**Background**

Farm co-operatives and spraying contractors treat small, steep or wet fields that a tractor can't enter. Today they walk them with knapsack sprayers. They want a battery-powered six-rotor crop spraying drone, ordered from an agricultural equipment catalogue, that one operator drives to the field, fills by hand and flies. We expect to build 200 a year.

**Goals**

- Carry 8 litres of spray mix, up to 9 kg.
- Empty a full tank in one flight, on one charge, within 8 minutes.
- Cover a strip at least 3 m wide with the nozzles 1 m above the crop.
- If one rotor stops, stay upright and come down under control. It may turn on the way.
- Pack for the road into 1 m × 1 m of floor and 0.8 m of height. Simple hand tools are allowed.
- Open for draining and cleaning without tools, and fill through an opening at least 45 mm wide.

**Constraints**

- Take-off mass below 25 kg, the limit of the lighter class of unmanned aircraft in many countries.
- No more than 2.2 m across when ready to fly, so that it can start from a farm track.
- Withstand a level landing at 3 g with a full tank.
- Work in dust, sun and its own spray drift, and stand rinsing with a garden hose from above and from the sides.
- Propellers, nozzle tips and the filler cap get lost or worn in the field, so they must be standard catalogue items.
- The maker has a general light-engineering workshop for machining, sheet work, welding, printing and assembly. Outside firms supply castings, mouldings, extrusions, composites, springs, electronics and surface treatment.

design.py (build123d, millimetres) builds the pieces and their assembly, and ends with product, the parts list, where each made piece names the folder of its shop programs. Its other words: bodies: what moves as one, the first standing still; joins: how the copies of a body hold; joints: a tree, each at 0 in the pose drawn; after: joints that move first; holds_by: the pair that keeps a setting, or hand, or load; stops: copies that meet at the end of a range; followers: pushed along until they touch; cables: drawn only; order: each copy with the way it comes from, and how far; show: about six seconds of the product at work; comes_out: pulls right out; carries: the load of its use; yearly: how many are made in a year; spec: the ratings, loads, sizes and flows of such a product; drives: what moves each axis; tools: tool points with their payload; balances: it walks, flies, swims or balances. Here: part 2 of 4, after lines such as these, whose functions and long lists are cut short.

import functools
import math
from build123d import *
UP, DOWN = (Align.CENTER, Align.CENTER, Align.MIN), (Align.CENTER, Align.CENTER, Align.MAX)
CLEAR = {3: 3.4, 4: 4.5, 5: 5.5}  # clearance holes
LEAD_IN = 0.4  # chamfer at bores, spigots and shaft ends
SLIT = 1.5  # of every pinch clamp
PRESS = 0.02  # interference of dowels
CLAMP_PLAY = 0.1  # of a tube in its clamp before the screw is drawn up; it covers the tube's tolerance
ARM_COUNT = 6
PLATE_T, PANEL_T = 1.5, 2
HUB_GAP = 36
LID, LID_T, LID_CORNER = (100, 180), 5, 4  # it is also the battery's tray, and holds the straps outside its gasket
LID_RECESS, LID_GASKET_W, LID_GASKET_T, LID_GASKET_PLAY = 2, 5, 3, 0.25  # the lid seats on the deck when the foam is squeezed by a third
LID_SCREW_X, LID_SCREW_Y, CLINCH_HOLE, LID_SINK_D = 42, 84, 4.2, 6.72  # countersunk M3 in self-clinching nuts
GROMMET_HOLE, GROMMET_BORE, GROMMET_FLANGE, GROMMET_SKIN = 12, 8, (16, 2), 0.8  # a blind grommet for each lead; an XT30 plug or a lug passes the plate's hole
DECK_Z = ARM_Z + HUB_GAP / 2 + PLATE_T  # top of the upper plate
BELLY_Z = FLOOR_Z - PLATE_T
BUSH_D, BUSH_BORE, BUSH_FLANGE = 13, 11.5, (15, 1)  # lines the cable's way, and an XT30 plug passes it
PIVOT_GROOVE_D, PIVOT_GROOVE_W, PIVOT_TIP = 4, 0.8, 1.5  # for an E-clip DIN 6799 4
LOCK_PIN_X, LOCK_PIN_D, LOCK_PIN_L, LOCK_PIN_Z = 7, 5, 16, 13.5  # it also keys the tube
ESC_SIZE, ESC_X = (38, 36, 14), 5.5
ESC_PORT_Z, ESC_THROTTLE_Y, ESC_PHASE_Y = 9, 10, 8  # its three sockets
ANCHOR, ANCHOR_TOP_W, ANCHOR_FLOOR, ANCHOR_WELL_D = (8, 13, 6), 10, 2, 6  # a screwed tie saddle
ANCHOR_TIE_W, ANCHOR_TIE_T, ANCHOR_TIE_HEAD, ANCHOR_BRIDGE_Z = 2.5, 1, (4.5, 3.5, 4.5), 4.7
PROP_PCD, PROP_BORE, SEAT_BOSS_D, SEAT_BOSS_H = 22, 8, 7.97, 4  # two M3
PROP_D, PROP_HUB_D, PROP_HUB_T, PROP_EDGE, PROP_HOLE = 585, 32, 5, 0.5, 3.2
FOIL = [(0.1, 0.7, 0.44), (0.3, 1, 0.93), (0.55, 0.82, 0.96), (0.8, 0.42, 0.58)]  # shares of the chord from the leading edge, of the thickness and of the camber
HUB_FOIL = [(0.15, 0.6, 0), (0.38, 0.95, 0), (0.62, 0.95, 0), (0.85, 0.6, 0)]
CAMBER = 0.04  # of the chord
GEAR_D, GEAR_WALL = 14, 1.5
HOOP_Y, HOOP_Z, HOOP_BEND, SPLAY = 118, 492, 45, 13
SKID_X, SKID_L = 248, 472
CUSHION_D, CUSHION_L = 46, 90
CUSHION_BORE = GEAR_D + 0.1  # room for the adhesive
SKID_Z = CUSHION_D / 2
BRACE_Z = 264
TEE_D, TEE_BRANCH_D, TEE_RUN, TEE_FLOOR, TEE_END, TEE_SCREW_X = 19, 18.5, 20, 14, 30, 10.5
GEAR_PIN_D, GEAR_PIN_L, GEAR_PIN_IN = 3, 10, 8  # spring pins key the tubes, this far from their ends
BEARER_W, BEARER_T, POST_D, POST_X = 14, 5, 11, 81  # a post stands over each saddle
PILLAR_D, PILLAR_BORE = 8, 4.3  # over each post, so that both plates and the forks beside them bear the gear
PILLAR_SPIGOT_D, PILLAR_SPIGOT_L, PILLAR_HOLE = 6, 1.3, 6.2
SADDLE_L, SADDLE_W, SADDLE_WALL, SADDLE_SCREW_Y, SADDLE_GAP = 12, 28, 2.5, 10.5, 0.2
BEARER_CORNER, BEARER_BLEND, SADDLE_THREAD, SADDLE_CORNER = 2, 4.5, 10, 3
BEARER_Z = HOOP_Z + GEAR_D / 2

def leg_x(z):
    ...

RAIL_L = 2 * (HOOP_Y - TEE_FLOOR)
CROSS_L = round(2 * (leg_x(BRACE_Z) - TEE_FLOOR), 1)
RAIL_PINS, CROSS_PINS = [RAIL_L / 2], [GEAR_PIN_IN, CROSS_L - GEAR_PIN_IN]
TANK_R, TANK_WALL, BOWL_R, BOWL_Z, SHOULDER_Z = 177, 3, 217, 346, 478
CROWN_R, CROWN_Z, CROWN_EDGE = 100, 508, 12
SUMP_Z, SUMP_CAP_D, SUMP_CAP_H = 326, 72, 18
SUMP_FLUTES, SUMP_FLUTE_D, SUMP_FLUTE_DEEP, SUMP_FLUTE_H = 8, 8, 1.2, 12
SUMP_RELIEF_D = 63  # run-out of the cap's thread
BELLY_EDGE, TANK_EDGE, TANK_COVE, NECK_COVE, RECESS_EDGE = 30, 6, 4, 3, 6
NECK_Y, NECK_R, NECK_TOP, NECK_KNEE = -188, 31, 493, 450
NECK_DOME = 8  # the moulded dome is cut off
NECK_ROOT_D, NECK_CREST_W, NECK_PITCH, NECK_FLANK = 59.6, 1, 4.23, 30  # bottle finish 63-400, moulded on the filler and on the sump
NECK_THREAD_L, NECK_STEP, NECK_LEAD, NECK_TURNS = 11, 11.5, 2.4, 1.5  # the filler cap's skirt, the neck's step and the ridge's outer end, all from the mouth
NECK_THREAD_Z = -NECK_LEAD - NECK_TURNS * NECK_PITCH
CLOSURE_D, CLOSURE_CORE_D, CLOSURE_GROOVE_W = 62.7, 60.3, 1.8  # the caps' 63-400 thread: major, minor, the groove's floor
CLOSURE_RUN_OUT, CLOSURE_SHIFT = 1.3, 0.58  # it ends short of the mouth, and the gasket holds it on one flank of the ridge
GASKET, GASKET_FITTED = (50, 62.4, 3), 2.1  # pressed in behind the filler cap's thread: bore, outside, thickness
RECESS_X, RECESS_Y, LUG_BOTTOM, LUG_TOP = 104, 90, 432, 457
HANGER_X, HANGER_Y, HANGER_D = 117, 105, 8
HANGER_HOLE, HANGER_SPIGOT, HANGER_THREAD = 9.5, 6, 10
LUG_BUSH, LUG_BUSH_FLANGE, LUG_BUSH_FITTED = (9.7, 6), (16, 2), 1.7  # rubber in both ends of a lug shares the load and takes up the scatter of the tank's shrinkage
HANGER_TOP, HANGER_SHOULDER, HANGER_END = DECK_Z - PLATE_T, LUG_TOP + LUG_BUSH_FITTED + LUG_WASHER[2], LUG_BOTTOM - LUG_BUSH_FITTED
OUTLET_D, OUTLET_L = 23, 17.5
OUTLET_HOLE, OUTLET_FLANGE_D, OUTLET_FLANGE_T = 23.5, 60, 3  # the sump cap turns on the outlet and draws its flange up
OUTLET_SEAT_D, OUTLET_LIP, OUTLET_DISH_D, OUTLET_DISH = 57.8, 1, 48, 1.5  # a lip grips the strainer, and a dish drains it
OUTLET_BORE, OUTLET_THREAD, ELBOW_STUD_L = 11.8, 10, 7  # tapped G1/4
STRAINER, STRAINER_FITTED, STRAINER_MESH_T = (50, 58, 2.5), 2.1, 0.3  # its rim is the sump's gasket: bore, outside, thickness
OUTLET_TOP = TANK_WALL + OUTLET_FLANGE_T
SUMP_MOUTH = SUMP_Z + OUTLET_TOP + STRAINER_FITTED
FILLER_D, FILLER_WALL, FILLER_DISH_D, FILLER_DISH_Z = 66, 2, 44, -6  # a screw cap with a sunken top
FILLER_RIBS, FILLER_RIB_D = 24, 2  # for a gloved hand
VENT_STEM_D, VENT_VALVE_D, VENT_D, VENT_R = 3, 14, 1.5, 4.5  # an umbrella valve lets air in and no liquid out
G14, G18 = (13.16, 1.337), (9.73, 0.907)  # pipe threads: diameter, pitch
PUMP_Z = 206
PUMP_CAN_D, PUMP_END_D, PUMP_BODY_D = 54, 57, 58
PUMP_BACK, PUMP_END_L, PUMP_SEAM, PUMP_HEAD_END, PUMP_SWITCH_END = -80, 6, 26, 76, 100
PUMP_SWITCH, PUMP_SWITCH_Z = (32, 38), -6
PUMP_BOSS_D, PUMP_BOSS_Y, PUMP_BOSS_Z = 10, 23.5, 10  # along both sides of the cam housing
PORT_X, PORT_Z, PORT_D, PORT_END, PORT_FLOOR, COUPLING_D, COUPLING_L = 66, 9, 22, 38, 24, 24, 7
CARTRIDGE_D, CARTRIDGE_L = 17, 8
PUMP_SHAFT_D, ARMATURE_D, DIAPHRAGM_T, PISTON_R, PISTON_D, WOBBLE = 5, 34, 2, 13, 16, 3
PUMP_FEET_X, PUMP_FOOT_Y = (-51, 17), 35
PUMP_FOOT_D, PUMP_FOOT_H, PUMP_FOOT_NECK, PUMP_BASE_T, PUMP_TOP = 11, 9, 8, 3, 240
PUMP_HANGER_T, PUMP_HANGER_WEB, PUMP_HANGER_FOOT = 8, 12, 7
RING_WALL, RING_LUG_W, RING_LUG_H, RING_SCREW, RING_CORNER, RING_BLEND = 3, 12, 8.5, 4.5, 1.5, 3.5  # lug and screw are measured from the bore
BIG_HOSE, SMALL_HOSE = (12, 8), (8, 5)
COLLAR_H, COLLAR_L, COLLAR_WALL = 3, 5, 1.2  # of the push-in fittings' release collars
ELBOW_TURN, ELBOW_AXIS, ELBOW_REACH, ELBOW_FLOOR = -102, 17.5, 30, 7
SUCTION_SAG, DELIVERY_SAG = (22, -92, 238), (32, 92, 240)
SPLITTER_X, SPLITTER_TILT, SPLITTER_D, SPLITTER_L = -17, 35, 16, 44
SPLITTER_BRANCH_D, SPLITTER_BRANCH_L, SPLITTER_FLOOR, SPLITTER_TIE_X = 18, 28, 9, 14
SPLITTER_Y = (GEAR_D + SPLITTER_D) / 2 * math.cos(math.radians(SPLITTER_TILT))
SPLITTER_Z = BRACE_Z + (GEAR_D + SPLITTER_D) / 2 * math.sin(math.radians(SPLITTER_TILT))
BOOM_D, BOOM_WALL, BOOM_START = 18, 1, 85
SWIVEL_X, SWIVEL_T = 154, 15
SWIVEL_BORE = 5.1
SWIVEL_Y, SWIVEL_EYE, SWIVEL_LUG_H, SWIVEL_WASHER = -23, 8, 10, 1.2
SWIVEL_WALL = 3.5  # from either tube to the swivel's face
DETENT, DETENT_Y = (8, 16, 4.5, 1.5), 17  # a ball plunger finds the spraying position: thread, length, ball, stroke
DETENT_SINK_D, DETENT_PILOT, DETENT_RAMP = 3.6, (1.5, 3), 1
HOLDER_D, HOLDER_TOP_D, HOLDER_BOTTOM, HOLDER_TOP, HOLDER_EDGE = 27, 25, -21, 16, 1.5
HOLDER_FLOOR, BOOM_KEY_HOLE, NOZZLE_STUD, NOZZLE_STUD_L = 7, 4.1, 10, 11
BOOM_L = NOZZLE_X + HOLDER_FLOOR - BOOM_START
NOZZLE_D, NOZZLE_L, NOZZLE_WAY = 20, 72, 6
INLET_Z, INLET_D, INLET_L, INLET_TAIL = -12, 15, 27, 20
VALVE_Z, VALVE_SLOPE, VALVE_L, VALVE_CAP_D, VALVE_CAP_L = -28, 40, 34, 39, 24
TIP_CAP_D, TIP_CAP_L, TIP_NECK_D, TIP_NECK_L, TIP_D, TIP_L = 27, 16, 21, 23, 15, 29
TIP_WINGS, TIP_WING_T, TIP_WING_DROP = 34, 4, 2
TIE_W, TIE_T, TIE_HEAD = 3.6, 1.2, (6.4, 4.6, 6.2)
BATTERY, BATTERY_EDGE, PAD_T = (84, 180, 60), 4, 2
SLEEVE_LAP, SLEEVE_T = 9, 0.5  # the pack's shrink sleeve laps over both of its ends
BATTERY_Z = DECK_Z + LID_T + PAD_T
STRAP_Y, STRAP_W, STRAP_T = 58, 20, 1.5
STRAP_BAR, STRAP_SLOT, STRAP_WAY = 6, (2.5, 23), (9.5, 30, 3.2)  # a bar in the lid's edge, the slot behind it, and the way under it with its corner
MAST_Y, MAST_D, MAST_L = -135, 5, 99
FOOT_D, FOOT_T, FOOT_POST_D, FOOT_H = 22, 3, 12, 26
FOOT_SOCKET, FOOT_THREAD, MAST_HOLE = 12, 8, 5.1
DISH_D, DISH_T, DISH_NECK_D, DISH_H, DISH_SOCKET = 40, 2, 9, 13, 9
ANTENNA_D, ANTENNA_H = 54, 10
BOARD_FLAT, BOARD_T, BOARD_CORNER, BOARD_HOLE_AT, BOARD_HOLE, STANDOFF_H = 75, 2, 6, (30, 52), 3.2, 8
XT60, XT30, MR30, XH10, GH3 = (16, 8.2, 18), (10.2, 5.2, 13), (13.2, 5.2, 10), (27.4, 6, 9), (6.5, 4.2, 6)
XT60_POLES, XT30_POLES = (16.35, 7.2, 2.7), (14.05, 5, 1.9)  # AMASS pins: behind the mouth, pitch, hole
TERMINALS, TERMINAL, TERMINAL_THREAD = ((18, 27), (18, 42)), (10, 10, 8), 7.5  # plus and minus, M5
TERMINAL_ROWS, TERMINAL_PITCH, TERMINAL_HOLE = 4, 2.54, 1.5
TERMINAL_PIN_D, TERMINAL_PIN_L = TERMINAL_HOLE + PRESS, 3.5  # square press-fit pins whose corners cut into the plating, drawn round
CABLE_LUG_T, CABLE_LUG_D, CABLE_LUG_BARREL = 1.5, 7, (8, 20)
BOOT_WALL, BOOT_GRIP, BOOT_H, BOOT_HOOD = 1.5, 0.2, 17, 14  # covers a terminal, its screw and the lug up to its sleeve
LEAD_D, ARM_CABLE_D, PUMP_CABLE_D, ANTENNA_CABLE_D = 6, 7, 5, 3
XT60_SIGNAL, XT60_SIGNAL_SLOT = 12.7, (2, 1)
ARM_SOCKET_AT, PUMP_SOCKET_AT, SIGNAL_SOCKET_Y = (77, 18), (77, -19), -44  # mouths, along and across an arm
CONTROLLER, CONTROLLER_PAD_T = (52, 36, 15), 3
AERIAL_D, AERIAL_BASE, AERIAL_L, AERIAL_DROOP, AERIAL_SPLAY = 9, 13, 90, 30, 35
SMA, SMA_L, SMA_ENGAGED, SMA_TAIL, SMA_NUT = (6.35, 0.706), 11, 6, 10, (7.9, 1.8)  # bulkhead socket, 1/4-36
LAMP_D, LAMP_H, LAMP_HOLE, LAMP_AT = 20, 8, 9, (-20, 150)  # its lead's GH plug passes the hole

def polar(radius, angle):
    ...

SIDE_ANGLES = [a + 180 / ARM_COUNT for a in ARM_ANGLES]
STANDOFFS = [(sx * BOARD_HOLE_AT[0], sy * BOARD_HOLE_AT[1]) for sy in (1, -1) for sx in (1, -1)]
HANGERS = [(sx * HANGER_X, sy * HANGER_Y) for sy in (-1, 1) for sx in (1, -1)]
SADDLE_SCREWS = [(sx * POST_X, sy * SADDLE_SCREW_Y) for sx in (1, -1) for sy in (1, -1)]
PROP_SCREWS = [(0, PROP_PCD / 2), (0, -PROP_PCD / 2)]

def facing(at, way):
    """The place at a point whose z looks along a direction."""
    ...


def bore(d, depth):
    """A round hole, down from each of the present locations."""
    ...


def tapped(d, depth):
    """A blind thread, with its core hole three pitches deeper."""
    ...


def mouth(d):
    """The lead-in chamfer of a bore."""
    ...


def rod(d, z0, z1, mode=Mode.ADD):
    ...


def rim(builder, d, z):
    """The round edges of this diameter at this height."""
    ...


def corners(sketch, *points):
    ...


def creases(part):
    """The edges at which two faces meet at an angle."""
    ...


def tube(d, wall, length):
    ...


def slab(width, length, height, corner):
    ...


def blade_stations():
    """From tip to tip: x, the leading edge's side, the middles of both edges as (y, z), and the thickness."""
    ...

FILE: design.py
def blade_section(x, side, left, right, thickness):
    shares = HUB_FOIL if abs(x) < PROP_HUB_D else FOIL
    if side > 0:
        shares = [(1 - s, t, c) for s, t, c in shares[::-1]]
    camber, faces = CAMBER * math.dist(left, right), []
    for way in (1, -1):
        points = [Vector(x, left[0] + s * (right[0] - left[0]), left[1] + s * (right[1] - left[1]) + c * camber + way * (PROP_EDGE + t * (thickness - PROP_EDGE)) / 2)
                  for s, t, c in [(0, 0, 0), *shares, (1, 0, 0)]]
        faces.append(Edge.make_spline(points, parameters=[0, *(s for s, _, _ in shares), 1]))
    back, face = faces
    return Wire([back, Edge.make_line(back @ 1, face @ 1), face.reversed(), Edge.make_line(face @ 0, back @ 0)])


@functools.cache
def make_propeller_ccw():
    with BuildPart() as propeller:
        add(Solid.make_loft([blade_section(*station) for station in blade_stations()]))
        Cylinder(PROP_HUB_D / 2, PROP_HUB_T)
        Hole(PROP_BORE / 2)
        with Locations(*PROP_SCREWS):
            Hole(PROP_HOLE / 2)
    return propeller.part


def make_propeller_cw():
    with BuildPart() as propeller:
        add(make_propeller_ccw())
        mirror(about=Plane.XZ, mode=Mode.REPLACE)
    return propeller.part


# ---------------------------------------------------------------- landing gear


def hoop_points():
    """One leg's end and the corner above it, as (x, z) from the middle of the top run."""
    end = SKID_Z + TEE_FLOOR * math.cos(math.radians(SPLAY))
    return (leg_x(end), end - HOOP_Z), (leg_x(HOOP_Z), 0)


def hoop_pins():
    """Places on the hoop's skin, looking outward: for the bearer, the two brace tees and the two skid tees."""
    cos, sin = polar(1, SPLAY)
    foot = SKID_Z + (TEE_FLOOR + GEAR_PIN_IN) * cos
    axes = [((0, 0, HOOP_Z), (0, 0, 1)), *(((s * leg_x(BRACE_Z), 0, BRACE_Z), (0, -1, 0)) for s in (1, -1)), *(((s * leg_x(foot), 0, foot), (s * cos, 0, sin)) for s in (1, -1))]
    return [facing(Vector(on) - Vector(0, 0, HOOP_Z) + Vector(out) * GEAR_D / 2, out) for on, out in axes]


def make_leg_hoop():
    (end_x, end_z), (corner_x, _) = hoop_points()
    with BuildPart() as hoop:
        with BuildLine() as path:
            FilletPolyline((-end_x, 0, end_z), (-corner_x, 0, 0), (corner_x, 0, 0), (end_x, 0, end_z), radius=HOOP_BEND)
        with BuildSketch(Plane.YZ):
            Circle(GEAR_D / 2)
            Circle(GEAR_D / 2 - GEAR_WALL, mode=Mode.SUBTRACT)
        sweep(path=path.wire())
        with Locations(*hoop_pins()):
            Cylinder(GEAR_PIN_D / 2, GEAR_D / 2, mode=Mode.SUBTRACT)
    return hoop.part


def pinned_tube(length, places):
    """A straight tube of the gear, with pin holes through its wall toward -x."""
    with BuildPart() as piece:
        add(tube(GEAR_D, GEAR_WALL, length))
        with Locations(*[facing((-GEAR_D / 2, 0, z), (-1, 0, 0)) for z in places]):
            Cylinder(GEAR_PIN_D / 2, GEAR_D / 2, mode=Mode.SUBTRACT)
    return piece.part


def make_skid_tube():
    return tube(GEAR_D, GEAR_WALL, SKID_L)


def make_side_rail():
    return pinned_tube(RAIL_L, RAIL_PINS)


def make_cross_tube():
    return pinned_tube(CROSS_L, CROSS_PINS)


def make_cushion():
    return tube(CUSHION_D, (CUSHION_D - CUSHION_BORE) / 2, CUSHION_L)


def make_tube_tee():
    """One screw across the slit grips both the run, along y, and the branch, along x; each has a hole for a spring pin."""
    with BuildPart() as tee:
        with BuildSketch(Plane.XZ):
            Circle(TEE_D / 2)
            Rectangle(TEE_FLOOR, TEE_D, align=(Align.MIN, Align.CENTER))
        extrude(amount=TEE_RUN / 2, both=True)
        with Locations(facing((TEE_END, 0, 0), (1, 0, 0))):
            Cylinder(TEE_BRANCH_D / 2, TEE_END - TEE_FLOOR, align=DOWN)
            bore(GEAR_D + CLAMP_PLAY, TEE_END - TEE_FLOOR)
            mouth(GEAR_D + CLAMP_PLAY)
        with Locations(*[facing((0, s * TEE_RUN / 2, 0), (0, s, 0)) for s in (1, -1)]):
            bore(GEAR_D + CLAMP_PLAY, TEE_RUN)
            mouth(GEAR_D + CLAMP_PLAY)
        Box(TEE_END, TEE_RUN, SLIT, align=(Align.MIN, Align.CENTER, Align.CENTER), mode=Mode.SUBTRACT)
        with Locations((TEE_SCREW_X, 0, TEE_D / 2)):
            bore(CLEAR[3], TEE_D / 2)
            bore(3, TEE_D)
        with Locations(*TEE_PINS):
            Cylinder(GEAR_PIN_D / 2, TEE_D / 2, mode=Mode.SUBTRACT)
    return tee.part


def make_leg_bearer():
    height = BELLY_Z - BEARER_Z
    with BuildPart() as bearer:
        with BuildSketch() as plan:
            Rectangle(2 * POST_X, BEARER_W)
            with GridLocations(2 * POST_X, 0, 2, 1):
                RectangleRounded(SADDLE_L, SADDLE_W, BEARER_CORNER)
            fillet([v for v in plan.vertices() if abs(v.X) < POST_X and abs(v.Y) < BEARER_W / 2 + 1], BEARER_BLEND)
            with Locations(*SADDLE_SCREWS):
                Circle(CLEAR[3] / 2, mode=Mode.SUBTRACT)
        extrude(amount=BEARER_T)
        with Locations((0, 0, height)), GridLocations(2 * POST_X, 0, 2, 1):
            Cylinder(POST_D / 2, height, align=DOWN)
            bore(4, height)
        Hole(GEAR_PIN_D / 2)
    return bearer.part


def make_bearer_pillar():
    with BuildPart() as pillar:
        rod(PILLAR_D, 0, HUB_GAP)
        rod(PILLAR_SPIGOT_D, -PILLAR_SPIGOT_L, 0)
        chamfer(rim(pillar, PILLAR_D, HUB_GAP) + rim(pillar, PILLAR_SPIGOT_D, -PILLAR_SPIGOT_L), LEAD_IN)
        Hole(PILLAR_BORE / 2)
    return pillar.part


def make_leg_clamp():
    top, bottom = GEAR_D / 2 - SADDLE_GAP, -GEAR_D / 2 - SADDLE_WALL
    with BuildPart() as clamp:
        with BuildSketch(Plane.YZ) as end:
            with Locations((0, top)):
                Rectangle(SADDLE_W, top - bottom, align=(Align.CENTER, Align.MAX))
            fillet(end.vertices().group_by(Axis.Y)[0], SADDLE_CORNER)
            Circle(GEAR_D / 2, mode=Mode.SUBTRACT)
            Rectangle(GEAR_D, GEAR_D, align=(Align.CENTER, Align.MIN), mode=Mode.SUBTRACT)
        extrude(amount=SADDLE_L / 2, both=True)
        with Locations((0, 0, top)), GridLocations(0, 2 * SADDLE_SCREW_Y, 1, 2):
            tapped(3, SADDLE_THREAD)
    return clamp.part


# ---------------------------------------------------------------- tank


def thread_turns(d, width, turns):
    """A right-handed 63-400 ridge, or a cap's groove for it, with this width at this diameter. It rises from the x axis."""
    depth = (d - NECK_ROOT_D) / 2 + 0.3
    half = [(d / 2, width / 2), (d / 2 - depth, width / 2 + depth * math.tan(math.radians(NECK_FLANK)))]
    with BuildPart() as ridge:
        with BuildLine() as path:
            Helix(NECK_PITCH, turns * NECK_PITCH, d / 2)
        with BuildSketch(Plane.XZ):
            Polygon(*half, *[(r, -z) for r, z in half[::-1]], align=None)
        sweep(path=path.wire(), is_frenet=True)
    return ridge.part


def closure_skirt(d, length):
    """The threaded wall of either cap. Its origin is the neck's mouth, and z looks out of the neck."""
    with BuildPart() as skirt:
        rod(d, -length, -CLOSURE_RUN_OUT)
        Hole(CLOSURE_CORE_D / 2)
        for turn in range(-1, 3):
            with Locations((0, 0, NECK_THREAD_Z + CLOSURE_SHIFT + turn * NECK_PITCH)):
                add(thread_turns(CLOSURE_D, CLOSURE_GROOVE_W, 1), mode=Mode.SUBTRACT)
    return skirt.part


@functools.cache
def tank_body(inset):
    """The tank's outside, or with an inset of one wall the room within."""
    with BuildPart() as tank:
        with BuildSketch(Plane.YZ) as half:
            with Locations((0, BOWL_Z + BOWL_R)):
                Circle(BOWL_R - inset)
            with Locations((0, SHOULDER_Z - inset)):
                Rectangle(TANK_R - inset, BOWL_R, align=(Align.MIN, Align.MAX), mode=Mode.INTERSECT)
            with Locations((0, SUMP_Z + inset)):
                Rectangle(NECK_ROOT_D / 2 - inset, BOWL_R / 2, align=Align.MIN)
            with Locations((0, CROWN_Z - inset)):
                Rectangle(CROWN_R - inset, BOWL_R / 2, align=(Align.MIN, Align.MAX))
            points = sorted(((v.X, v.Y) for v in half.vertices() if v.X > 1), key=lambda p: (round(p[1], 3), -p[0]))
            for point, radius in zip(points, (TANK_EDGE - inset, TANK_COVE + inset, BELLY_EDGE - inset, TANK_EDGE - inset, TANK_COVE + inset, CROWN_EDGE - inset)):
                fillet(corners(half, point), radius)
        revolve(axis=Axis.Z)
        neck, dome = NECK_R - inset, NECK_TOP + NECK_DOME - inset
        with BuildSketch(Plane((0, NECK_Y, 0), (0, -1, 0), (-1, 0, 0))):
            with BuildLine():
                Polyline((0, NECK_KNEE - neck), (0, dome), (neck, dome), (neck, NECK_KNEE))
                RadiusArc((neck, NECK_KNEE), (0, NECK_KNEE - neck), neck)
            make_face()
        revolve(axis=Axis((0, NECK_Y, 0), (0, 0, 1)))
        fillet([e for e in creases(tank.part) if (e @ 0.5).Z < NECK_TOP], NECK_COVE + inset)
        with BuildPart(mode=Mode.SUBTRACT) as recesses:  # above and below each of the four lugs
            for z, way in ((LUG_TOP - inset, Align.MIN), (LUG_BOTTOM + inset, Align.MAX)):
                with Locations((RECESS_X - inset, RECESS_Y - inset, z)):
                    Box(TANK_R, TANK_R, BOWL_R / 2, align=(Align.MIN, Align.MIN, way))
            fillet(recesses.edges(), TANK_COVE + inset)
            mirror(about=Plane.YZ)
            mirror(about=Plane.XZ)
        if inset < RECESS_EDGE:
            fillet([e for e in creases(tank.part) if (e @ 0.5).Z < NECK_TOP], RECESS_EDGE - inset)
        with Locations(*[(x, y, LUG_TOP) for x, y in HANGERS]):
            bore(HANGER_HOLE + 2 * inset, LUG_TOP - LUG_BOTTOM)
        step = (NECK_ROOT_D / 2 - inset, NECK_TOP - NECK_STEP - inset)
        with BuildSketch(Plane((0, NECK_Y, 0), (0, -1, 0), (-1, 0, 0))) as finish:  # the filler steps down to the thread's root
            with Locations(step):
                Rectangle(NECK_COVE + 2 * inset, NECK_STEP + NECK_DOME, align=Align.MIN)
            if inset:
                fillet(corners(finish, step), inset)
        revolve(axis=Axis((0, NECK_Y, 0), (0, 0, 1)), mode=Mode.SUBTRACT)
        if not inset:
            with Locations((0, NECK_Y, NECK_TOP), Location((0, 0, SUMP_MOUTH), (180, 0, 0))), Locations((0, 0, NECK_THREAD_Z)):
                add(thread_turns(2 * NECK_R, NECK_CREST_W, NECK_TURNS))
    return tank.part


def make_tank():
    with BuildPart() as tank:
        add(tank_body(0))
        add(tank_body(TANK_WALL), mode=Mode.SUBTRACT)
        with Locations((0, NECK_Y, NECK_TOP)):
            Cylinder(NECK_R + 1, NECK_DOME + 1, align=UP, mode=Mode.SUBTRACT)
        rod(SUMP_CAP_D, SUMP_Z, SUMP_MOUTH, Mode.SUBTRACT)
    return tank.part


def make_tank_hanger():
    """Its spigot passes through the lug, so that the screw squeezes only the bushes and can't crush the tank."""
    top, shoulder = HANGER_TOP - HANGER_END, HANGER_SHOULDER - HANGER_END
    with BuildPart() as hanger:
        rod(HANGER_D, shoulder, top)
        rod(HANGER_SPIGOT, 0, shoulder)
        chamfer(rim(hanger, HANGER_D, top) + rim(hanger, HANGER_SPIGOT, 0), LEAD_IN)
        with Locations((0, 0, top), Rot(180, 0, 0)):
            tapped(4, HANGER_THREAD)
    return hanger.part


def make_lug_bush():
    (shank, length), (flange, thickness) = LUG_BUSH, LUG_BUSH_FLANGE
    with BuildPart() as bush:
        rod(flange, 0, thickness)
        rod(shank, -length, 0)
        chamfer(rim(bush, shank, -length), LEAD_IN)
        Hole(HANGER_SPIGOT / 2)
    return bush.part


def make_tank_outlet():
    """Nothing of it enters the neck: with the cap let down, it slides out to the front on its hose, and the strainer with it."""
    with BuildPart() as outlet:
        rod(OUTLET_D, -OUTLET_L, TANK_WALL)
        rod(OUTLET_FLANGE_D, TANK_WALL, OUTLET_TOP + OUTLET_LIP)
        rod(OUTLET_SEAT_D, OUTLET_TOP, OUTLET_TOP + OUTLET_LIP, Mode.SUBTRACT)
        chamfer(rim(outlet, OUTLET_D, -OUTLET_L), LEAD_IN)
        with Locations((0, 0, OUTLET_TOP)):
            Cone(OUTLET_BORE / 2, OUTLET_DISH_D / 2, OUTLET_DISH, align=DOWN, mode=Mode.SUBTRACT)
        Hole(OUTLET_BORE / 2)
        rod(G14[0], -OUTLET_L, OUTLET_THREAD - OUTLET_L, Mode.SUBTRACT)
    return outlet.part


def make_sump_cap():
    """A union nut: for rinsing it is screwed off the neck and let down the outlet, which doesn't turn."""
    seat = SUMP_MOUTH - SUMP_Z
    with BuildPart() as cap:
        rod(SUMP_CAP_D, 0, seat + CLOSURE_RUN_OUT)
        chamfer(rim(cap, SUMP_CAP_D, 0), LEAD_IN)
        rod(SUMP_RELIEF_D, TANK_WALL, SUMP_CAP_H, Mode.SUBTRACT)
        Hole(OUTLET_HOLE / 2)
        with Locations(Location((0, 0, seat), (180, 0, 0))):
            add(closure_skirt(SUMP_CAP_D, SUMP_CAP_H - seat))
        with PolarLocations((SUMP_CAP_D + SUMP_FLUTE_D) / 2 - SUMP_FLUTE_DEEP, SUMP_FLUTES):
            rod(SUMP_FLUTE_D, 0, SUMP_FLUTE_H, Mode.SUBTRACT)
    return cap.part


def make_filler_cap():
    """Its origin is the neck's mouth."""
    top = GASKET_FITTED + FILLER_WALL
    with BuildPart() as cap:
        rod(FILLER_D, -CLOSURE_RUN_OUT, top)
        fillet(rim(cap, FILLER_D, top), FILLER_WALL / 2)
        rod(FILLER_D - 2 * FILLER_WALL, -CLOSURE_RUN_OUT, GASKET_FITTED, Mode.SUBTRACT)
        add(closure_skirt(FILLER_D, NECK_THREAD_L))
        with PolarLocations(FILLER_D / 2, FILLER_RIBS):
            rod(FILLER_RIB_D, -NECK_THREAD_L, GASKET_FITTED)
        rod(FILLER_DISH_D + 2 * FILLER_WALL, FILLER_DISH_Z - FILLER_WALL, GASKET_FITTED)
        rod(FILLER_DISH_D, FILLER_DISH_Z, top, Mode.SUBTRACT)
        Hole(VENT_STEM_D / 2)
        with PolarLocations(VENT_R, 4):
            Hole(VENT_D / 2)
    return cap.part


def make_vent_valve():
    """Its umbrella covers the cap's vents from within."""
    with BuildPart() as valve:
        rod(VENT_STEM_D, -FILLER_WALL, 0)
        Cone(VENT_STEM_D / 2 + 0.6, VENT_STEM_D / 4, 2, align=UP)
        with Locations((0, 0, -FILLER_WALL)):
            Cone(VENT_VALVE_D / 4, VENT_VALVE_D / 2, 1.5, align=DOWN)
    return valve.part


def make_strainer():
    """A rubber rim round a flat screen. Its 50 meshes to the inch are drawn as a coarse grid."""
    hole, d, thickness = STRAINER
    with BuildPart() as strainer:
        add(make_washer(hole, d, thickness))
        with BuildSketch(Plane.XY.offset((thickness - STRAINER_MESH_T) / 2)):
            Circle(hole / 2)
            with GridLocations(7, 7, 7, 7):
                Rectangle(6, 6, mode=Mode.SUBTRACT)
        extrude(amount=STRAINER_MESH_T)
    return strainer.part


# ---------------------------------------------------------------- pump hangers and boom


def ring_clamp(d, thickness, foot):
    """A slit ring round a tube along x, with its pinch lug on top. foot: rectangles (y0, y1, z0, z1) that join it."""
    lug, screw = d / 2 + RING_LUG_H, d / 2 + RING_SCREW
    with BuildPart() as clamp:
        with BuildSketch(Plane.YZ) as end:
            Circle(d / 2 + RING_WALL)
            for y0, y1, z0, z1 in [(-RING_LUG_W / 2, RING_LUG_W / 2, 0, lug), *foot]:
                with Locations((y0, z0)):
                    Rectangle(y1 - y0, z1 - z0, align=Align.MIN)
            offset(amount=RING_BLEND)
            offset(amount=-RING_BLEND)  # leaves the inside corners round
            fillet(corners(end, (RING_LUG_W / 2, lug), (-RING_LUG_W / 2, lug)), RING_CORNER)
            Circle((d + CLAMP_PLAY) / 2, mode=Mode.SUBTRACT)
            Rectangle(SLIT, lug, align=(Align.CENTER, Align.MIN), mode=Mode.SUBTRACT)
        extrude(amount=thickness / 2, both=True)
        with Locations(*[facing((s * thickness / 2, 0, 0), (s, 0, 0)) for s in (1, -1)]):
            mouth(d + CLAMP_PLAY)
        with Locations(facing((0, RING_LUG_W / 2, screw), (0, 1, 0))):
            bore(CLEAR[3], RING_LUG_W / 2)
            bore(3, RING_LUG_W)
    return clamp.part


def make_pump_hanger():
    bottom, half = PUMP_TOP - BRACE_Z, PUMP_FOOT_Y + PUMP_FOOT_D / 2
    with BuildPart() as hanger:
        add(ring_clamp(GEAR_D, PUMP_HANGER_T, [(-PUMP_HANGER_WEB / 2, PUMP_HANGER_WEB / 2, bottom, 0), (-half, half, bottom, bottom + PUMP_HANGER_FOOT)]))
        with Locations((0, 0, bottom + PUMP_HANGER_FOOT)), GridLocations(0, 2 * PUMP_FOOT_Y, 1, 2):
            bore(4, PUMP_HANGER_FOOT)
    return hanger.part


def swivel_half(d, side):
    """A ring clamp with an eye for the swivel bolt on one side, and a lug for the detent on the other."""
    y0, y1 = sorted((side * (SWIVEL_EYE - SWIVEL_Y), -side * (DETENT_Y + SWIVEL_EYE)))
    face = -d / 2 - SWIVEL_WALL
    with BuildPart() as half:
        add(ring_clamp(d, SWIVEL_T, [(y0, y1, face, face + SWIVEL_LUG_H)]))
        with Locations((0, -side * SWIVEL_Y, face + SWIVEL_LUG_H)):
            bore(SWIVEL_BORE, SWIVEL_LUG_H)
    return half.part

def make_boom_bracket():
    with BuildPart() as bracket:
        add(swivel_half(GEAR_D, -1))
        with Locations((0, DETENT_Y)):
            Hole(DETENT[0] / 2)  # M8 for the ball plunger
    return bracket.part


def make_boom_clamp():
    with BuildPart() as clamp:
        add(swivel_half(BOOM_D, 1))
        chamfer(clamp.edges().filter_by(Axis.Y).group_by(Axis.Z)[0], DETENT_RAMP)
        with Locations((0, -DETENT_Y, -BOOM_D / 2 - SWIVEL_WALL)):
            Cone(DETENT_SINK_D / 2, 0, DETENT_SINK_D / 2, align=UP, mode=Mode.SUBTRACT)
            Cylinder(DETENT_PILOT[0] / 2, DETENT_PILOT[1], align=UP, mode=Mode.SUBTRACT)
    return clamp.part


def make_boom_tube():
    with BuildPart() as boom:
        with BuildSketch(Plane.YZ):
            Circle(BOOM_D / 2)
            Circle(BOOM_D / 2 - BOOM_WALL, mode=Mode.SUBTRACT)
        extrude(amount=BOOM_L)
        with Locations((BOOM_L - HOLDER_FLOOR, 0, BOOM_D / 2)):
            bore(BOOM_KEY_HOLE, BOOM_D / 2)
    return boom.part


def make_nozzle_holder():
    with BuildPart() as holder:
        rod(HOLDER_D, HOLDER_BOTTOM, 0)
        rod(HOLDER_TOP_D, 0, HOLDER_TOP)
        chamfer(rim(holder, HOLDER_D, HOLDER_BOTTOM) + rim(holder, HOLDER_TOP_D, HOLDER_TOP), HOLDER_EDGE)
        with Locations(facing((-HOLDER_D / 2, 0, 0), (-1, 0, 0))):
            bore(BOOM_D + CLAMP_PLAY, HOLDER_D / 2 + HOLDER_FLOOR)
        rod(4, 0, HOLDER_TOP, Mode.SUBTRACT)  # M4 for the screw that keys the tube
        rod(NOZZLE_STUD, HOLDER_BOTTOM, 0, Mode.SUBTRACT)  # M10 for the nozzle's stud
    return holder.part


# ---------------------------------------------------------------- mast, pads and board


def make_mast_foot():
    with BuildPart() as foot:
        rod(FOOT_D, 0, FOOT_T)
        rod(FOOT_POST_D, FOOT_T, FOOT_H)
        chamfer(rim(foot, FOOT_POST_D, FOOT_H), 2 * LEAD_IN)
        with Locations((0, 0, FOOT_H)):
            bore(MAST_HOLE, FOOT_SOCKET)
        with Locations(Rot(180, 0, 0)):
            tapped(4, FOOT_THREAD)
    return foot.part


def make_mast():
    with BuildPart() as mast:
        rod(MAST_D, 0, MAST_L)
    return mast.part


def make_antenna_dish():
    with BuildPart() as dish:
        rod(DISH_NECK_D, 0, DISH_H / 2)
        with Locations((0, 0, DISH_H / 2)):
            Cone(DISH_NECK_D / 2, DISH_D / 2, DISH_H / 2 - DISH_T, align=UP)
        rod(DISH_D, DISH_H - DISH_T, DISH_H)
        rod(MAST_HOLE, 0, DISH_SOCKET, Mode.SUBTRACT)
    return dish.part


def make_battery_pad():
    """It lies between the straps."""
    return slab(BATTERY[0] - 2 * BATTERY_EDGE, 2 * STRAP_Y - STRAP_SLOT[1], PAD_T, BATTERY_EDGE)


def make_controller_pad():
    return slab(CONTROLLER[0] - 4, CONTROLLER[1] - 4, CONTROLLER_PAD_T, 3)


def terminal_pins():
    return GridLocations(TERMINAL_PITCH, TERMINAL_PITCH, TERMINAL_ROWS, TERMINAL_ROWS)


def make_distribution_board():
    with BuildPart() as board:
        with BuildSketch() as outline:
            RegularPolygon(BOARD_FLAT, ARM_COUNT, major_radius=False, rotation=SIDE_ANGLES[0])
            fillet(outline.vertices(), BOARD_CORNER)
            with Locations(*STANDOFFS):
                Circle(BOARD_HOLE / 2, mode=Mode.SUBTRACT)
            with PolarLocations(0, ARM_COUNT), Locations((ARM_SOCKET_AT[0] - XT60_SIGNAL, ARM_SOCKET_AT[1])):
                SlotOverall(*XT60_SIGNAL_SLOT, rotation=90, mode=Mode.SUBTRACT)
        extrude(amount=BOARD_T)
        for sockets, (behind, pitch, hole) in ((ARM_SOCKETS, XT60_POLES), ([PUMP_SOCKET], XT30_POLES)):
            with Locations(*[tuple((socket * Pos(-behind, s * pitch / 2)).position)[:2] for socket in sockets for s in SIDES]):
                Hole(hole / 2)
        with Locations(*TERMINALS), terminal_pins():
            Hole(TERMINAL_HOLE / 2)
    return board.part


# ---------------------------------------------------------------- bought units


def along_x(d, x0, x1, mode=Mode.ADD, y=0, z=0):
    with Locations(facing((x0, y, z), (1, 0, 0))):
        Cylinder(d / 2, x1 - x0, align=UP, mode=mode)


def make_pump_case():
    """Motor can with its magnets, cam housing and mounting base."""
    base = PUMP_TOP - PUMP_Z - PUMP_FOOT_H / 2
    middle, span = sum(PUMP_FEET_X) / 2, PUMP_FEET_X[1] - PUMP_FEET_X[0]
    with BuildPart() as case:
        along_x(PUMP_CAN_D, PUMP_BACK, 0)
        along_x(PUMP_END_D, PUMP_BACK, PUMP_BACK + PUMP_END_L)
        along_x(PUMP_BODY_D, 0, PUMP_SEAM)
        for side in (1, -1):
            along_x(PUMP_BOSS_D, 0, PUMP_SEAM, y=side * PUMP_BOSS_Y, z=PUMP_BOSS_Z)
        with BuildSketch(Plane.XY.offset(base)):
            with Locations((middle, 0)):
                RectangleRounded(span + 14, 2 * PUMP_FOOT_Y + 14, 7)
                with GridLocations(span, 2 * PUMP_FOOT_Y, 2, 2):
                    Circle(PUMP_FOOT_NECK / 2, mode=Mode.SUBTRACT)
        extrude(amount=PUMP_BASE_T / 2, both=True)
        with Locations((middle, 0, base)):
            Box(span, PUMP_CAN_D / 2, 8, align=DOWN)
        along_x(ARMATURE_D + 1, PUMP_BACK + 8, -8, Mode.SUBTRACT)
        along_x(PUMP_SHAFT_D + 0.05, PUMP_BACK + 2, 2, Mode.SUBTRACT)
        along_x(PUMP_BODY_D - 10, 2, PUMP_SEAM, Mode.SUBTRACT)
    return case.part


def make_pump_rotor():
    """Shaft, commutator, armature and wobble cam."""
    with BuildPart() as rotor:
        along_x(PUMP_SHAFT_D, PUMP_BACK + 2.2, 12)
        along_x(14, PUMP_BACK + 8.2, PUMP_BACK + 20)
        along_x(ARMATURE_D, PUMP_BACK + 22, -18)
        along_x(10, -18, -8.2)
        with Locations(Location((12, 0, 0), (0, 90 + WOBBLE, 0))):
            Cylinder(8, 7)
    return rotor.part


def make_pump_diaphragm():
    """The rubber diaphragm with its three pistons and the wobble plate that rides on the cam."""
    with BuildPart() as diaphragm:
        along_x(PUMP_BODY_D, PUMP_SEAM, PUMP_SEAM + 1.2 * DIAPHRAGM_T)  # squeezed by the head
        along_x(42, 17, 21)
        along_x(23, 8, 17)
        along_x(16.6, 8, 17, Mode.SUBTRACT)
        for k in range(3):
            along_x(PISTON_D - 4, 21, PUMP_SEAM, Mode.ADD, *polar(PISTON_R, 90 + 120 * k))
    return diaphragm.part


def make_pump_head():
    """Valve head with three chambers, inlet gallery, outlet, both ports and the pressure switch."""
    start = PUMP_SEAM + DIAPHRAGM_T
    with BuildPart() as head:
        with BuildSketch(Plane.YZ.offset(start)):
            RectangleRounded(PUMP_BODY_D - 2, PUMP_BODY_D - 2, 14)
        extrude(amount=PUMP_HEAD_END - start)
        for x in range(start, PUMP_HEAD_END - 6, 12):  # ribs
            with BuildSketch(Plane.YZ.offset(x)):
                RectangleRounded(PUMP_BODY_D + 2, PUMP_BODY_D + 2, 16)
            extrude(amount=6)
        with BuildSketch(Plane.YZ.offset(PUMP_HEAD_END)):
            with Locations((0, PUMP_SWITCH_Z)):
                RectangleRounded(*PUMP_SWITCH, 4)
        extrude(amount=PUMP_SWITCH_END - PUMP_HEAD_END)
        along_x(9, PUMP_SWITCH_END, PUMP_SWITCH_END + 4, z=PUMP_SWITCH_Z)
        along_x(4, PUMP_SWITCH_END, PUMP_SWITCH_END + 8, z=PUMP_SWITCH_Z)
        along_x(44, start + 10, start + 17, Mode.SUBTRACT)
        along_x(22, start + 10, start + 17)
        along_x(12, start + 2, PORT_X + 4, Mode.SUBTRACT)
        along_x(BIG_HOSE[1], start + 12, PORT_X + 2, Mode.SUBTRACT, -15, PORT_Z)
        for k in range(3):
            along_x(PISTON_D, start, start + 5, Mode.SUBTRACT, *polar(PISTON_R, 90 + 120 * k))
            along_x(7, start, start + 12, Mode.SUBTRACT, *polar(PISTON_R + 3.5, 90 + 120 * k))
        for side, reach in ((-1, 14), (1, 0)):
            with Locations(facing((PORT_X, side * PORT_END, PORT_Z), (0, side, 0))):
                Cylinder(PORT_D / 2, PORT_END - PORT_FLOOR, align=DOWN)
                bore(CARTRIDGE_D, CARTRIDGE_L)
                bore(BIG_HOSE[0], PORT_END - PORT_FLOOR)
                bore(BIG_HOSE[1], PORT_END - reach)
        with Locations((PORT_X, 0, PORT_Z)):
            bore(BIG_HOSE[1], PORT_Z)
    return head.part


def make_pump_coupling():
    with BuildPart() as coupling:
        rod(COUPLING_D, 0, COUPLING_L)
        rod(CARTRIDGE_D, -CARTRIDGE_L, 0)
        chamfer(rim(coupling, COUPLING_D, COUPLING_L), 1.5)
        Hole(BIG_HOSE[0] / 2)
    return coupling.part


def make_pump_foot():
    with BuildPart() as foot:
        rod(PUMP_FOOT_NECK, 0, PUMP_FOOT_H)
        rod(PUMP_FOOT_D, 0, (PUMP_FOOT_H - PUMP_BASE_T) / 2)
        rod(PUMP_FOOT_D, (PUMP_FOOT_H + PUMP_BASE_T) / 2, PUMP_FOOT_H)
        Hole(CLEAR[4] / 2)
    return foot.part


def make_elbow_body():
    """Push-in elbow G1/4 for 12 mm hose: stud and swivelling body."""
    with BuildPart() as elbow:
        with BuildSketch():
            RegularPolygon(8, 6, major_radius=False)
        extrude(amount=5.5)
        rod(G14[0], -ELBOW_STUD_L, 0)
        rod(21, 5.5, ELBOW_AXIS)
        with Locations((0, 0, ELBOW_AXIS)):
            Sphere(10.4)
        along_x(20.6, 0, ELBOW_REACH - COLLAR_H, z=ELBOW_AXIS)
        rod(8.4, -ELBOW_STUD_L, ELBOW_AXIS + 4.5, Mode.SUBTRACT)
        along_x(8.2, 0, ELBOW_REACH, Mode.SUBTRACT, z=ELBOW_AXIS)
        along_x(BIG_HOSE[0], ELBOW_FLOOR, ELBOW_REACH, Mode.SUBTRACT, z=ELBOW_AXIS)
        along_x(BIG_HOSE[0] + 2 * COLLAR_WALL, ELBOW_REACH - COLLAR_H - COLLAR_L, ELBOW_REACH, Mode.SUBTRACT, z=ELBOW_AXIS)
    return elbow.part


def make_collar(hose, d):
    """The release collar of a push-in fitting."""
    with BuildPart() as collar:
        rod(d, 0, COLLAR_H)
        rod(hose + 2 * COLLAR_WALL, -COLLAR_L, 0)
        chamfer(rim(collar, d, COLLAR_H), 0.6)
        Hole(hose / 2)
    return collar.part


def make_nozzle_fitting():
    """Push-in fitting G1/8 for 8 mm hose."""
    with BuildPart() as fitting:
        with BuildSketch():
            RegularPolygon(7, 6, major_radius=False)
        extrude(amount=5)
        rod(G18[0], -6, 0)
        rod(13.8, 0, 18.5)
        chamfer(rim(fitting, 13.8, 18.5), 0.6)
        with Locations((0, 0, 18.5)):
            CounterBoreHole(3, SMALL_HOSE[0] / 2, 16)
            bore(SMALL_HOSE[0] + 2 * COLLAR_WALL, COLLAR_L)
    return fitting.part


def make_splitter():
    """Push-in tee: 12 mm hose in from +y, 8 mm hoses out along x."""
    with BuildPart() as tee:
        along_x(SPLITTER_D, 3 - SPLITTER_L / 2, SPLITTER_L / 2 - 3)
        with Locations(facing((0, SPLITTER_BRANCH_L, 0), (0, 1, 0))):
            Cylinder(SPLITTER_BRANCH_D / 2, SPLITTER_BRANCH_L - 2, align=DOWN)
            bore(BIG_HOSE[0], SPLITTER_BRANCH_L - SPLITTER_FLOOR)
            bore(BIG_HOSE[1], SPLITTER_BRANCH_L + 3)
        along_x(6, -SPLITTER_L / 2, SPLITTER_L / 2, Mode.SUBTRACT)
        with Locations(*[facing((s * (SPLITTER_L / 2 - 3), 0, 0), (s, 0, 0)) for s in (1, -1)]):
            bore(SMALL_HOSE[0], 12)
            bore(SMALL_HOSE[0] + 2 * COLLAR_WALL, COLLAR_L)
    return tee.part


def hose(start, start_way, start_run, sag, end, end_way, end_run):
    """A 12 mm hose that leaves both of its fittings straight."""
    a, b = Vector(start) + Vector(start_way) * start_run, Vector(end) + Vector(end_way) * end_run
    with BuildPart() as piece:
        with BuildLine() as path:
            Line(start, a)
            Spline(a, sag, b, tangents=(start_way, -Vector(end_way)), tangent_scalars=(1.3, 1.3))
            Line(b, end)
        with BuildSketch(Plane(start, z_dir=start_way)):
            Circle(BIG_HOSE[0] / 2)
            Circle(BIG_HOSE[1] / 2, mode=Mode.SUBTRACT)
        sweep(path=path.wire())
    return piece.part


def make_suction_hose():
    way, port = (*polar(1, ELBOW_TURN), 0), PORT_END + COUPLING_L - PORT_FLOOR + 2
    return hose((*polar(ELBOW_FLOOR, ELBOW_TURN), SUMP_Z - OUTLET_L - ELBOW_AXIS), way, ELBOW_REACH - ELBOW_FLOOR + 2, SUCTION_SAG, (PORT_X, -PORT_FLOOR, PUMP_Z + PORT_Z), (0, -1, 0), port)


def make_delivery_hose():
    port = PORT_END + COUPLING_L - PORT_FLOOR + 2
    return hose((SPLITTER_X, SPLITTER_Y + SPLITTER_FLOOR, SPLITTER_Z), (0, 1, 0), SPLITTER_BRANCH_L - SPLITTER_FLOOR + 5, DELIVERY_SAG, (PORT_X, PORT_FLOOR, PUMP_Z + PORT_Z), (0, 1, 0), port)


def valve_place(along):
    across, down = polar(1, VALVE_SLOPE)
    return facing((-across * along, 0, VALVE_Z - down * along), (-across, 0, -down))


def make_nozzle_body():
    with BuildPart() as body:
        rod(NOZZLE_STUD, 0, NOZZLE_STUD_L)
        rod(NOZZLE_D, -NOZZLE_L, 0)
        along_x(INLET_D, -INLET_L, INLET_TAIL, z=INLET_Z)
        with Locations(valve_place(VALVE_L)):
            Cylinder(NOZZLE_D / 2 - 0.5, VALVE_L, align=DOWN)
            bore(NOZZLE_WAY + 2, VALVE_L)  # the anti-drip valve's chamber
        rod(NOZZLE_WAY, -NOZZLE_L, INLET_Z + 4, Mode.SUBTRACT)
        along_x(NOZZLE_WAY - 0.4, -INLET_L, 0, Mode.SUBTRACT, z=INLET_Z)
        along_x(G18[0], -INLET_L, 8 - INLET_L, Mode.SUBTRACT, z=INLET_Z)
    return body.part


def make_valve_cap():
    with BuildPart() as cap:
        rod(VALVE_CAP_D, 0, VALVE_CAP_L / 2)
        rod(VALVE_CAP_D - 9, VALVE_CAP_L / 2, VALVE_CAP_L)
        chamfer(rim(cap, VALVE_CAP_D - 9, VALVE_CAP_L), 2)
        with PolarLocations(VALVE_CAP_D / 2 + 1.5, 8):  # finger flutes
            Hole(3.5)
        rod(NOZZLE_D - 6, 0, VALVE_CAP_L - 4, Mode.SUBTRACT)  # room of the diaphragm and its spring
    return cap.part


def make_nozzle_tip():
    with BuildPart() as tip:
        rod(TIP_CAP_D, -TIP_CAP_L, 0)
        rod(TIP_NECK_D, -TIP_NECK_L, 0)
        rod(TIP_D, -TIP_L, 0)
        chamfer(rim(tip, TIP_D, -TIP_L) + rim(tip, TIP_CAP_D, -TIP_CAP_L), 1.5)
        with Locations((0, 0, -TIP_WING_DROP)):  # wings for the fingers; those in front and behind run on down the neck
            Box(TIP_WINGS, TIP_WING_T, TIP_CAP_L - 2 * TIP_WING_DROP, align=DOWN)
            Box(TIP_WING_T, TIP_WINGS, TIP_NECK_L - TIP_WING_DROP, align=DOWN)
        chamfer(tip.edges().filter_by(Axis.X).group_by(Axis.Z)[0], (TIP_WINGS - TIP_NECK_D) / 2 - 0.5)
        CounterBoreHole(0.5, NOZZLE_WAY / 2, TIP_L - 3)
        with Locations((0, 0, -TIP_L)):  # the slot that spreads the flat fan
            Box(TIP_D, 1.4, 1.5, align=UP, mode=Mode.SUBTRACT)
    return tip.part


def make_tie(first, second, apart):
    """A cable tie round two things of these diameters, the second below the first."""
    slope = math.degrees(math.asin((first - second) / 2 / apart))
    with BuildPart() as tie:
        with BuildSketch():
            with Locations((0, first / 2 + TIE_T / 2)):
                RectangleRounded(*TIE_HEAD[:2], 1, align=(Align.CENTER, Align.MIN))
            for grow, mode in ((TIE_T, Mode.ADD), (0, Mode.SUBTRACT)):
                (x1, y1), (x2, y2) = polar(first / 2 + grow, -slope), polar(second / 2 + grow, -slope)
                Circle(first / 2 + grow, mode=mode)
                with Locations((0, -apart)):
                    Circle(second / 2 + grow, mode=mode)
                Polygon((x1, y1), (-x1, y1), (-x2, y2 - apart), (x2, y2 - apart), align=None, mode=mode)
        extrude(amount=TIE_W / 2, both=True)
    return tie.part


def make_cable_anchor():
    """A tie saddle for a cable along x; the tie passes under its two bridges, over the screw's head."""
    length, width, height = ANCHOR
    with BuildPart() as anchor:
        add(slab(length, width, ANCHOR_FLOOR, 1))
        Box(length, ANCHOR_TOP_W, height, align=UP)
        with Locations((0, 0, height)):
            CounterBoreHole(CLEAR[3] / 2, ANCHOR_WELL_D / 2, height - ANCHOR_FLOOR)
        with Locations((0, 0, ANCHOR_BRIDGE_Z)):
            Box(ANCHOR_TIE_W + 0.5, width, ANCHOR_TIE_T + 0.2, align=DOWN, mode=Mode.SUBTRACT)
        along_x(ARM_CABLE_D, -length / 2, length / 2, Mode.SUBTRACT, z=ESC_PORT_Z)
    return anchor.part


def make_anchor_tie():
    """Drawn tight round the saddle's bridges and the cable."""
    side, top = ANCHOR_TOP_W / 2, ESC_PORT_Z + ARM_CABLE_D / 2
    slope = math.degrees(math.acos(ARM_CABLE_D / 2 / math.hypot(side, ESC_PORT_Z - ANCHOR[2])) - math.atan2(ESC_PORT_Z - ANCHOR[2], side))
    y, z = polar(ARM_CABLE_D / 2, slope)
    half = [(side, ANCHOR_BRIDGE_Z), (side, ANCHOR[2]), (y, ESC_PORT_Z + z)]
    with BuildPart() as tie:
        with BuildSketch(Plane.YZ) as loop:
            Polygon(*half, *[(-y, z) for y, z in half[::-1]], align=None)
            with Locations((0, ESC_PORT_Z)):
                Circle(ARM_CABLE_D / 2)
            inside = loop.sketch_local
            offset(amount=ANCHOR_TIE_T)
            add(inside, mode=Mode.SUBTRACT)
        extrude(amount=ANCHOR_TIE_W / 2, both=True)
        with Locations((0, 0, top + ANCHOR_TIE_T / 2)):
            Box(ANCHOR_TIE_HEAD[2], *ANCHOR_TIE_HEAD[:2], align=UP)
    return tie.part


def cased_unit(size, edge):
    with BuildPart() as unit:
        Box(*size, align=UP)
        fillet(unit.edges().filter_by(Axis.Z) + unit.edges().group_by(Axis.Z)[-1], edge)
    return unit.part


def make_battery():
    width, length, height = BATTERY
    with BuildPart() as battery:
        Box(*BATTERY, align=UP)
        fillet(battery.edges(), BATTERY_EDGE)
        with BuildSketch(*[Plane((0, s * length / 2, height / 2), (1, 0, 0), (0, -s, 0)) for s in (1, -1)]):
            RectangleRounded(width - 2 * SLEEVE_LAP, height - 2 * SLEEVE_LAP, SLEEVE_LAP)
        extrude(amount=SLEEVE_T, mode=Mode.SUBTRACT)
    return battery.part


def make_battery_strap():
    """Over the pack, round both of the lid's bars, and across the lid beneath the pack."""
    edge, slot = LID[0] / 2, LID[0] / 2 - STRAP_BAR
    half = [(slot, LID_T + STRAP_T), (slot, LID_RECESS), (edge, LID_RECESS), (edge, LID_T), (BATTERY[0] / 2, BATTERY_Z + BATTERY[2] - DECK_Z)]
    with BuildPart() as strap:
        with BuildSketch(Plane.XZ) as loop:
            Polygon(*half, *[(-x, z) for x, z in half[::-1]], align=None)
            inside = fillet(loop.vertices().group_by(Axis.Y)[-1], BATTERY_EDGE)
            offset(amount=STRAP_T)
            add(inside, mode=Mode.SUBTRACT)
        extrude(amount=STRAP_W / 2, both=True)
    return strap.part


def make_antenna():
    with BuildPart() as antenna:
        rod(ANTENNA_D, 0, ANTENNA_H / 2)
        with Locations((0, 0, ANTENNA_H / 2)):
            Cone(ANTENNA_D / 2, ANTENNA_D / 4, ANTENNA_H / 2, align=UP)
        fillet(rim(antenna, ANTENNA_D, 0) + rim(antenna, ANTENNA_D, ANTENNA_H / 2), 2.5)
        fillet(rim(antenna, ANTENNA_D / 2, ANTENNA_H), 25)
    return antenna.part


def make_status_lamp():
    with BuildPart() as lamp:
        rod(LAMP_D, -LAMP_H, 0)
        fillet(rim(lamp, LAMP_D, -LAMP_H), LAMP_H / 2)
    return lamp.part


def keyed_outline(width, height):
    """A connector's section: two cut corners key it."""
    with BuildSketch(Plane.YZ) as section:
        Rectangle(width, height)
        chamfer(section.vertices().group_by(Axis.X)[-1], height / 4)
    return section.sketch


def make_socket(size):
    """Its mouth is at the origin and looks along +x."""
    width, height, length = size
    with BuildPart() as socket:
        extrude(keyed_outline(width, height), amount=-length)
        extrude(keyed_outline(width - 2, height - 2), amount=-length / 2, mode=Mode.SUBTRACT)
    return socket.part


def make_plug(size):
    width, height, length = size
    with BuildPart() as plug:
        extrude(keyed_outline(width, height), amount=length * 2 / 3)
        extrude(keyed_outline(width - 2 + 2 * PRESS, height - 2), amount=-length / 2)
    return plug.part


def make_speed_controller():
    """Sockets for feed and throttle look toward the arm; the one for the motor stands on its back."""
    width, height, length = MR30
    with BuildPart() as controller:
        add(cased_unit(ESC_SIZE, 3))
        with Locations((-ESC_X, ESC_PHASE_Y, ESC_SIZE[2])):
            Box(width, length, height, align=(Align.CENTER, Align.MAX, Align.MIN))
        for port, (width, height, length) in zip(ESC_PORTS, (XT30, GH3, MR30)):
            recess = extrude(keyed_outline(width - 2, height - 2), amount=-length / 2, mode=Mode.PRIVATE)
            with Locations(port):
                add(recess, mode=Mode.SUBTRACT)
    return controller.part


def make_power_terminal():
    with BuildPart() as terminal:
        Box(*TERMINAL, align=UP)
        with terminal_pins():
            rod(TERMINAL_PIN_D, -TERMINAL_PIN_L, 0)
        with Locations((0, 0, TERMINAL[2])):
            bore(5, TERMINAL_THREAD)
    return terminal.part


def make_cable_lug():
    start, end = CABLE_LUG_BARREL
    with BuildPart() as lug:
        with BuildSketch():
            Circle(TERMINAL[0] / 2)
            Rectangle(start + 2, CABLE_LUG_D, align=(Align.MIN, Align.CENTER))
            Circle(CLEAR[5] / 2, mode=Mode.SUBTRACT)
        extrude(amount=CABLE_LUG_T)
        along_x(CABLE_LUG_D, start, end, z=CABLE_LUG_D / 2 + 0.2)
    return lug.part


def make_terminal_boot():
    """It is pushed down over a terminal, with its hood astride the lug's barrel."""
    room, barrel = TERMINAL[0] - BOOT_GRIP, TERMINAL[2] + CABLE_LUG_D / 2 + 0.2
    with BuildPart() as boot:
        Box(room + 2 * BOOT_WALL, room + 2 * BOOT_WALL, BOOT_H, align=UP)
        with Locations((0, 0, BOOT_H)):
            Box(BOOT_HOOD, CABLE_LUG_D + 2 * BOOT_WALL, BOOT_H - TERMINAL[2], align=(Align.MIN, Align.CENTER, Align.MAX))
        chamfer(boot.edges().group_by(Axis.Z)[-1], BOOT_WALL / 2)
        Box(room, room, BOOT_H - BOOT_WALL, align=UP, mode=Mode.SUBTRACT)
        Box(BOOT_HOOD, CABLE_LUG_D, barrel, align=(Align.MIN, Align.CENTER, Align.MIN), mode=Mode.SUBTRACT)
        along_x(CABLE_LUG_D, 0, BOOT_HOOD, Mode.SUBTRACT, z=barrel)
    return boot.part


def make_aerial_socket():
    with BuildPart() as socket:
        with BuildSketch():
            RegularPolygon(SMA_NUT[0] / 2, 6, major_radius=False)
        extrude(amount=SMA_NUT[1])
        rod(SMA[0], -SMA_L, 0)
        rod(4, 0, SMA_TAIL)
    return socket.part


def make_aerial_nut():
    with BuildPart() as nut:
        with BuildSketch():
            RegularPolygon(SMA_NUT[0] / 2, 6, major_radius=False)
            Circle(SMA[0] / 2, mode=Mode.SUBTRACT)
        extrude(amount=SMA_NUT[1])
    return nut.part


def make_aerial():
    """A whip with a knuckle, bent toward +y."""
    out, down = polar(1, AERIAL_DROOP)
    with BuildPart() as aerial:
        rod(AERIAL_D, -AERIAL_BASE, 0)
        with Locations((0, 0, -AERIAL_BASE)):
            Sphere(AERIAL_D / 2 + 0.5)
        with Locations(facing((0, 0, -AERIAL_BASE), (0, out, -down))):
            Cone(AERIAL_D / 2 - 0.5, AERIAL_D / 3, AERIAL_L, align=UP)
        bore(SMA[0], SMA_ENGAGED)
    return aerial.part


def make_cable_bush(length):
    with BuildPart() as bush:
        rod(BUSH_D + 0.1, -length, 0)
        rod(BUSH_FLANGE[0], 0, BUSH_FLANGE[1])
        Hole(BUSH_BORE / 2)
        chamfer(rim(bush, BUSH_D + 0.1, -length) + rim(bush, BUSH_BORE, BUSH_FLANGE[1]), LEAD_IN)
    return bush.part


def make_grommet(lead):
    """Its skin is pierced a millimetre under the size of its lead."""
    flange, lip = GROMMET_FLANGE
    with BuildPart() as grommet:
        rod(flange, 0, lip)
        rod(flange, -PLATE_T - lip, -PLATE_T)
        fillet(grommet.edges().filter_by(GeomType.CIRCLE), 0.8)
        rod(GROMMET_HOLE, -PLATE_T, 0)
        rod(GROMMET_BORE, -PLATE_T - lip, lip - GROMMET_SKIN, Mode.SUBTRACT)
        Hole(lead / 2)
    return grommet.part


# ---------------------------------------------------------------- standard parts


def hex_socket(across, top, depth):
    with BuildSketch(Plane.XY.offset(top)) as socket:
        RegularPolygon(across / 2, 6, major_radius=False)
    extrude(socket.sketch, amount=-depth, mode=Mode.SUBTRACT)


@functools.cache
def make_cap_screw(d, length):
    """ISO 4762."""
    head, key = {3: (5.5, 2.5), 4: (7, 3), 5: (8.5, 4)}[d]
    with BuildPart() as screw:
        rod(head, 0, d)
        rod(d, -length, 0)
        chamfer(rim(screw, head, d) + rim(screw, d, -length), d / 10)
        hex_socket(key, d, 0.55 * d)
    return screw.part


@functools.cache
def make_button_screw(d, length):
    """ISO 7380."""
    head, height, key = {3: (5.7, 1.65, 2), 4: (7.6, 2.2, 2.5), 5: (9.5, 2.75, 3)}[d]
    with BuildPart() as screw:
        with BuildSketch(Plane.XZ):
            with BuildLine():
                Polyline((0.4 * d, height), (0, height), (0, -length), (0.38 * d, -length), (d / 2, 0.12 * d - length), (d / 2, 0), (head / 2, 0), (head / 2, 0.15 * height))
                RadiusArc((head / 2, 0.15 * height), (0.4 * d, height), -d)
            make_face()
        revolve(axis=Axis.Z)
        hex_socket(key * 0.98, height, 0.6 * height)
    return screw.part


def make_lid_screw():
    """ISO 10642 M3 x 10."""
    with BuildPart() as screw:
        Cone(3 / 2, LID_SINK_D / 2, (LID_SINK_D - 3) / 2, align=DOWN)
        rod(3, -10, 0)
        chamfer(rim(screw, 3, -10), 0.3)
        hex_socket(2, 0, 1.1)
    return screw.part


def make_clinch_nut():
    """Self-clinching nut M3."""
    with BuildPart() as nut:
        rod(6.3, 0, 1.5)
        rod(CLINCH_HOLE, -0.9, 0)
        Hole(3 / 2)
    return nut.part


def make_lock_nut():
    """ISO 7040 M5."""
    with BuildPart() as nut:
        with BuildSketch():
            RegularPolygon(4, 6, major_radius=False)
        extrude(amount=4.7)
        rod(7.5, 4.7, 6.2)
        chamfer(rim(nut, 7.5, 6.2), 0.5)
        Hole(2.5)
    return nut.part


def make_washer(hole, d, thickness):
    return tube(d, (d - hole) / 2, thickness)


def make_lock_pin():
    """ISO 8734."""
    with BuildPart() as pin:
        rod(LOCK_PIN_D, 0, LOCK_PIN_L)
        chamfer(pin.edges().filter_by(GeomType.CIRCLE), 0.4)
    return pin.part


def make_pivot_clip():
    """DIN 6799 4."""
    with BuildPart() as clip:
        with BuildSketch():
            Circle(4.5)
            Circle(PIVOT_GROOVE_D / 2, mode=Mode.SUBTRACT)
            Rectangle(5, 3.34, align=(Align.MIN, Align.CENTER), mode=Mode.SUBTRACT)
        extrude(amount=0.7)
    return clip.part
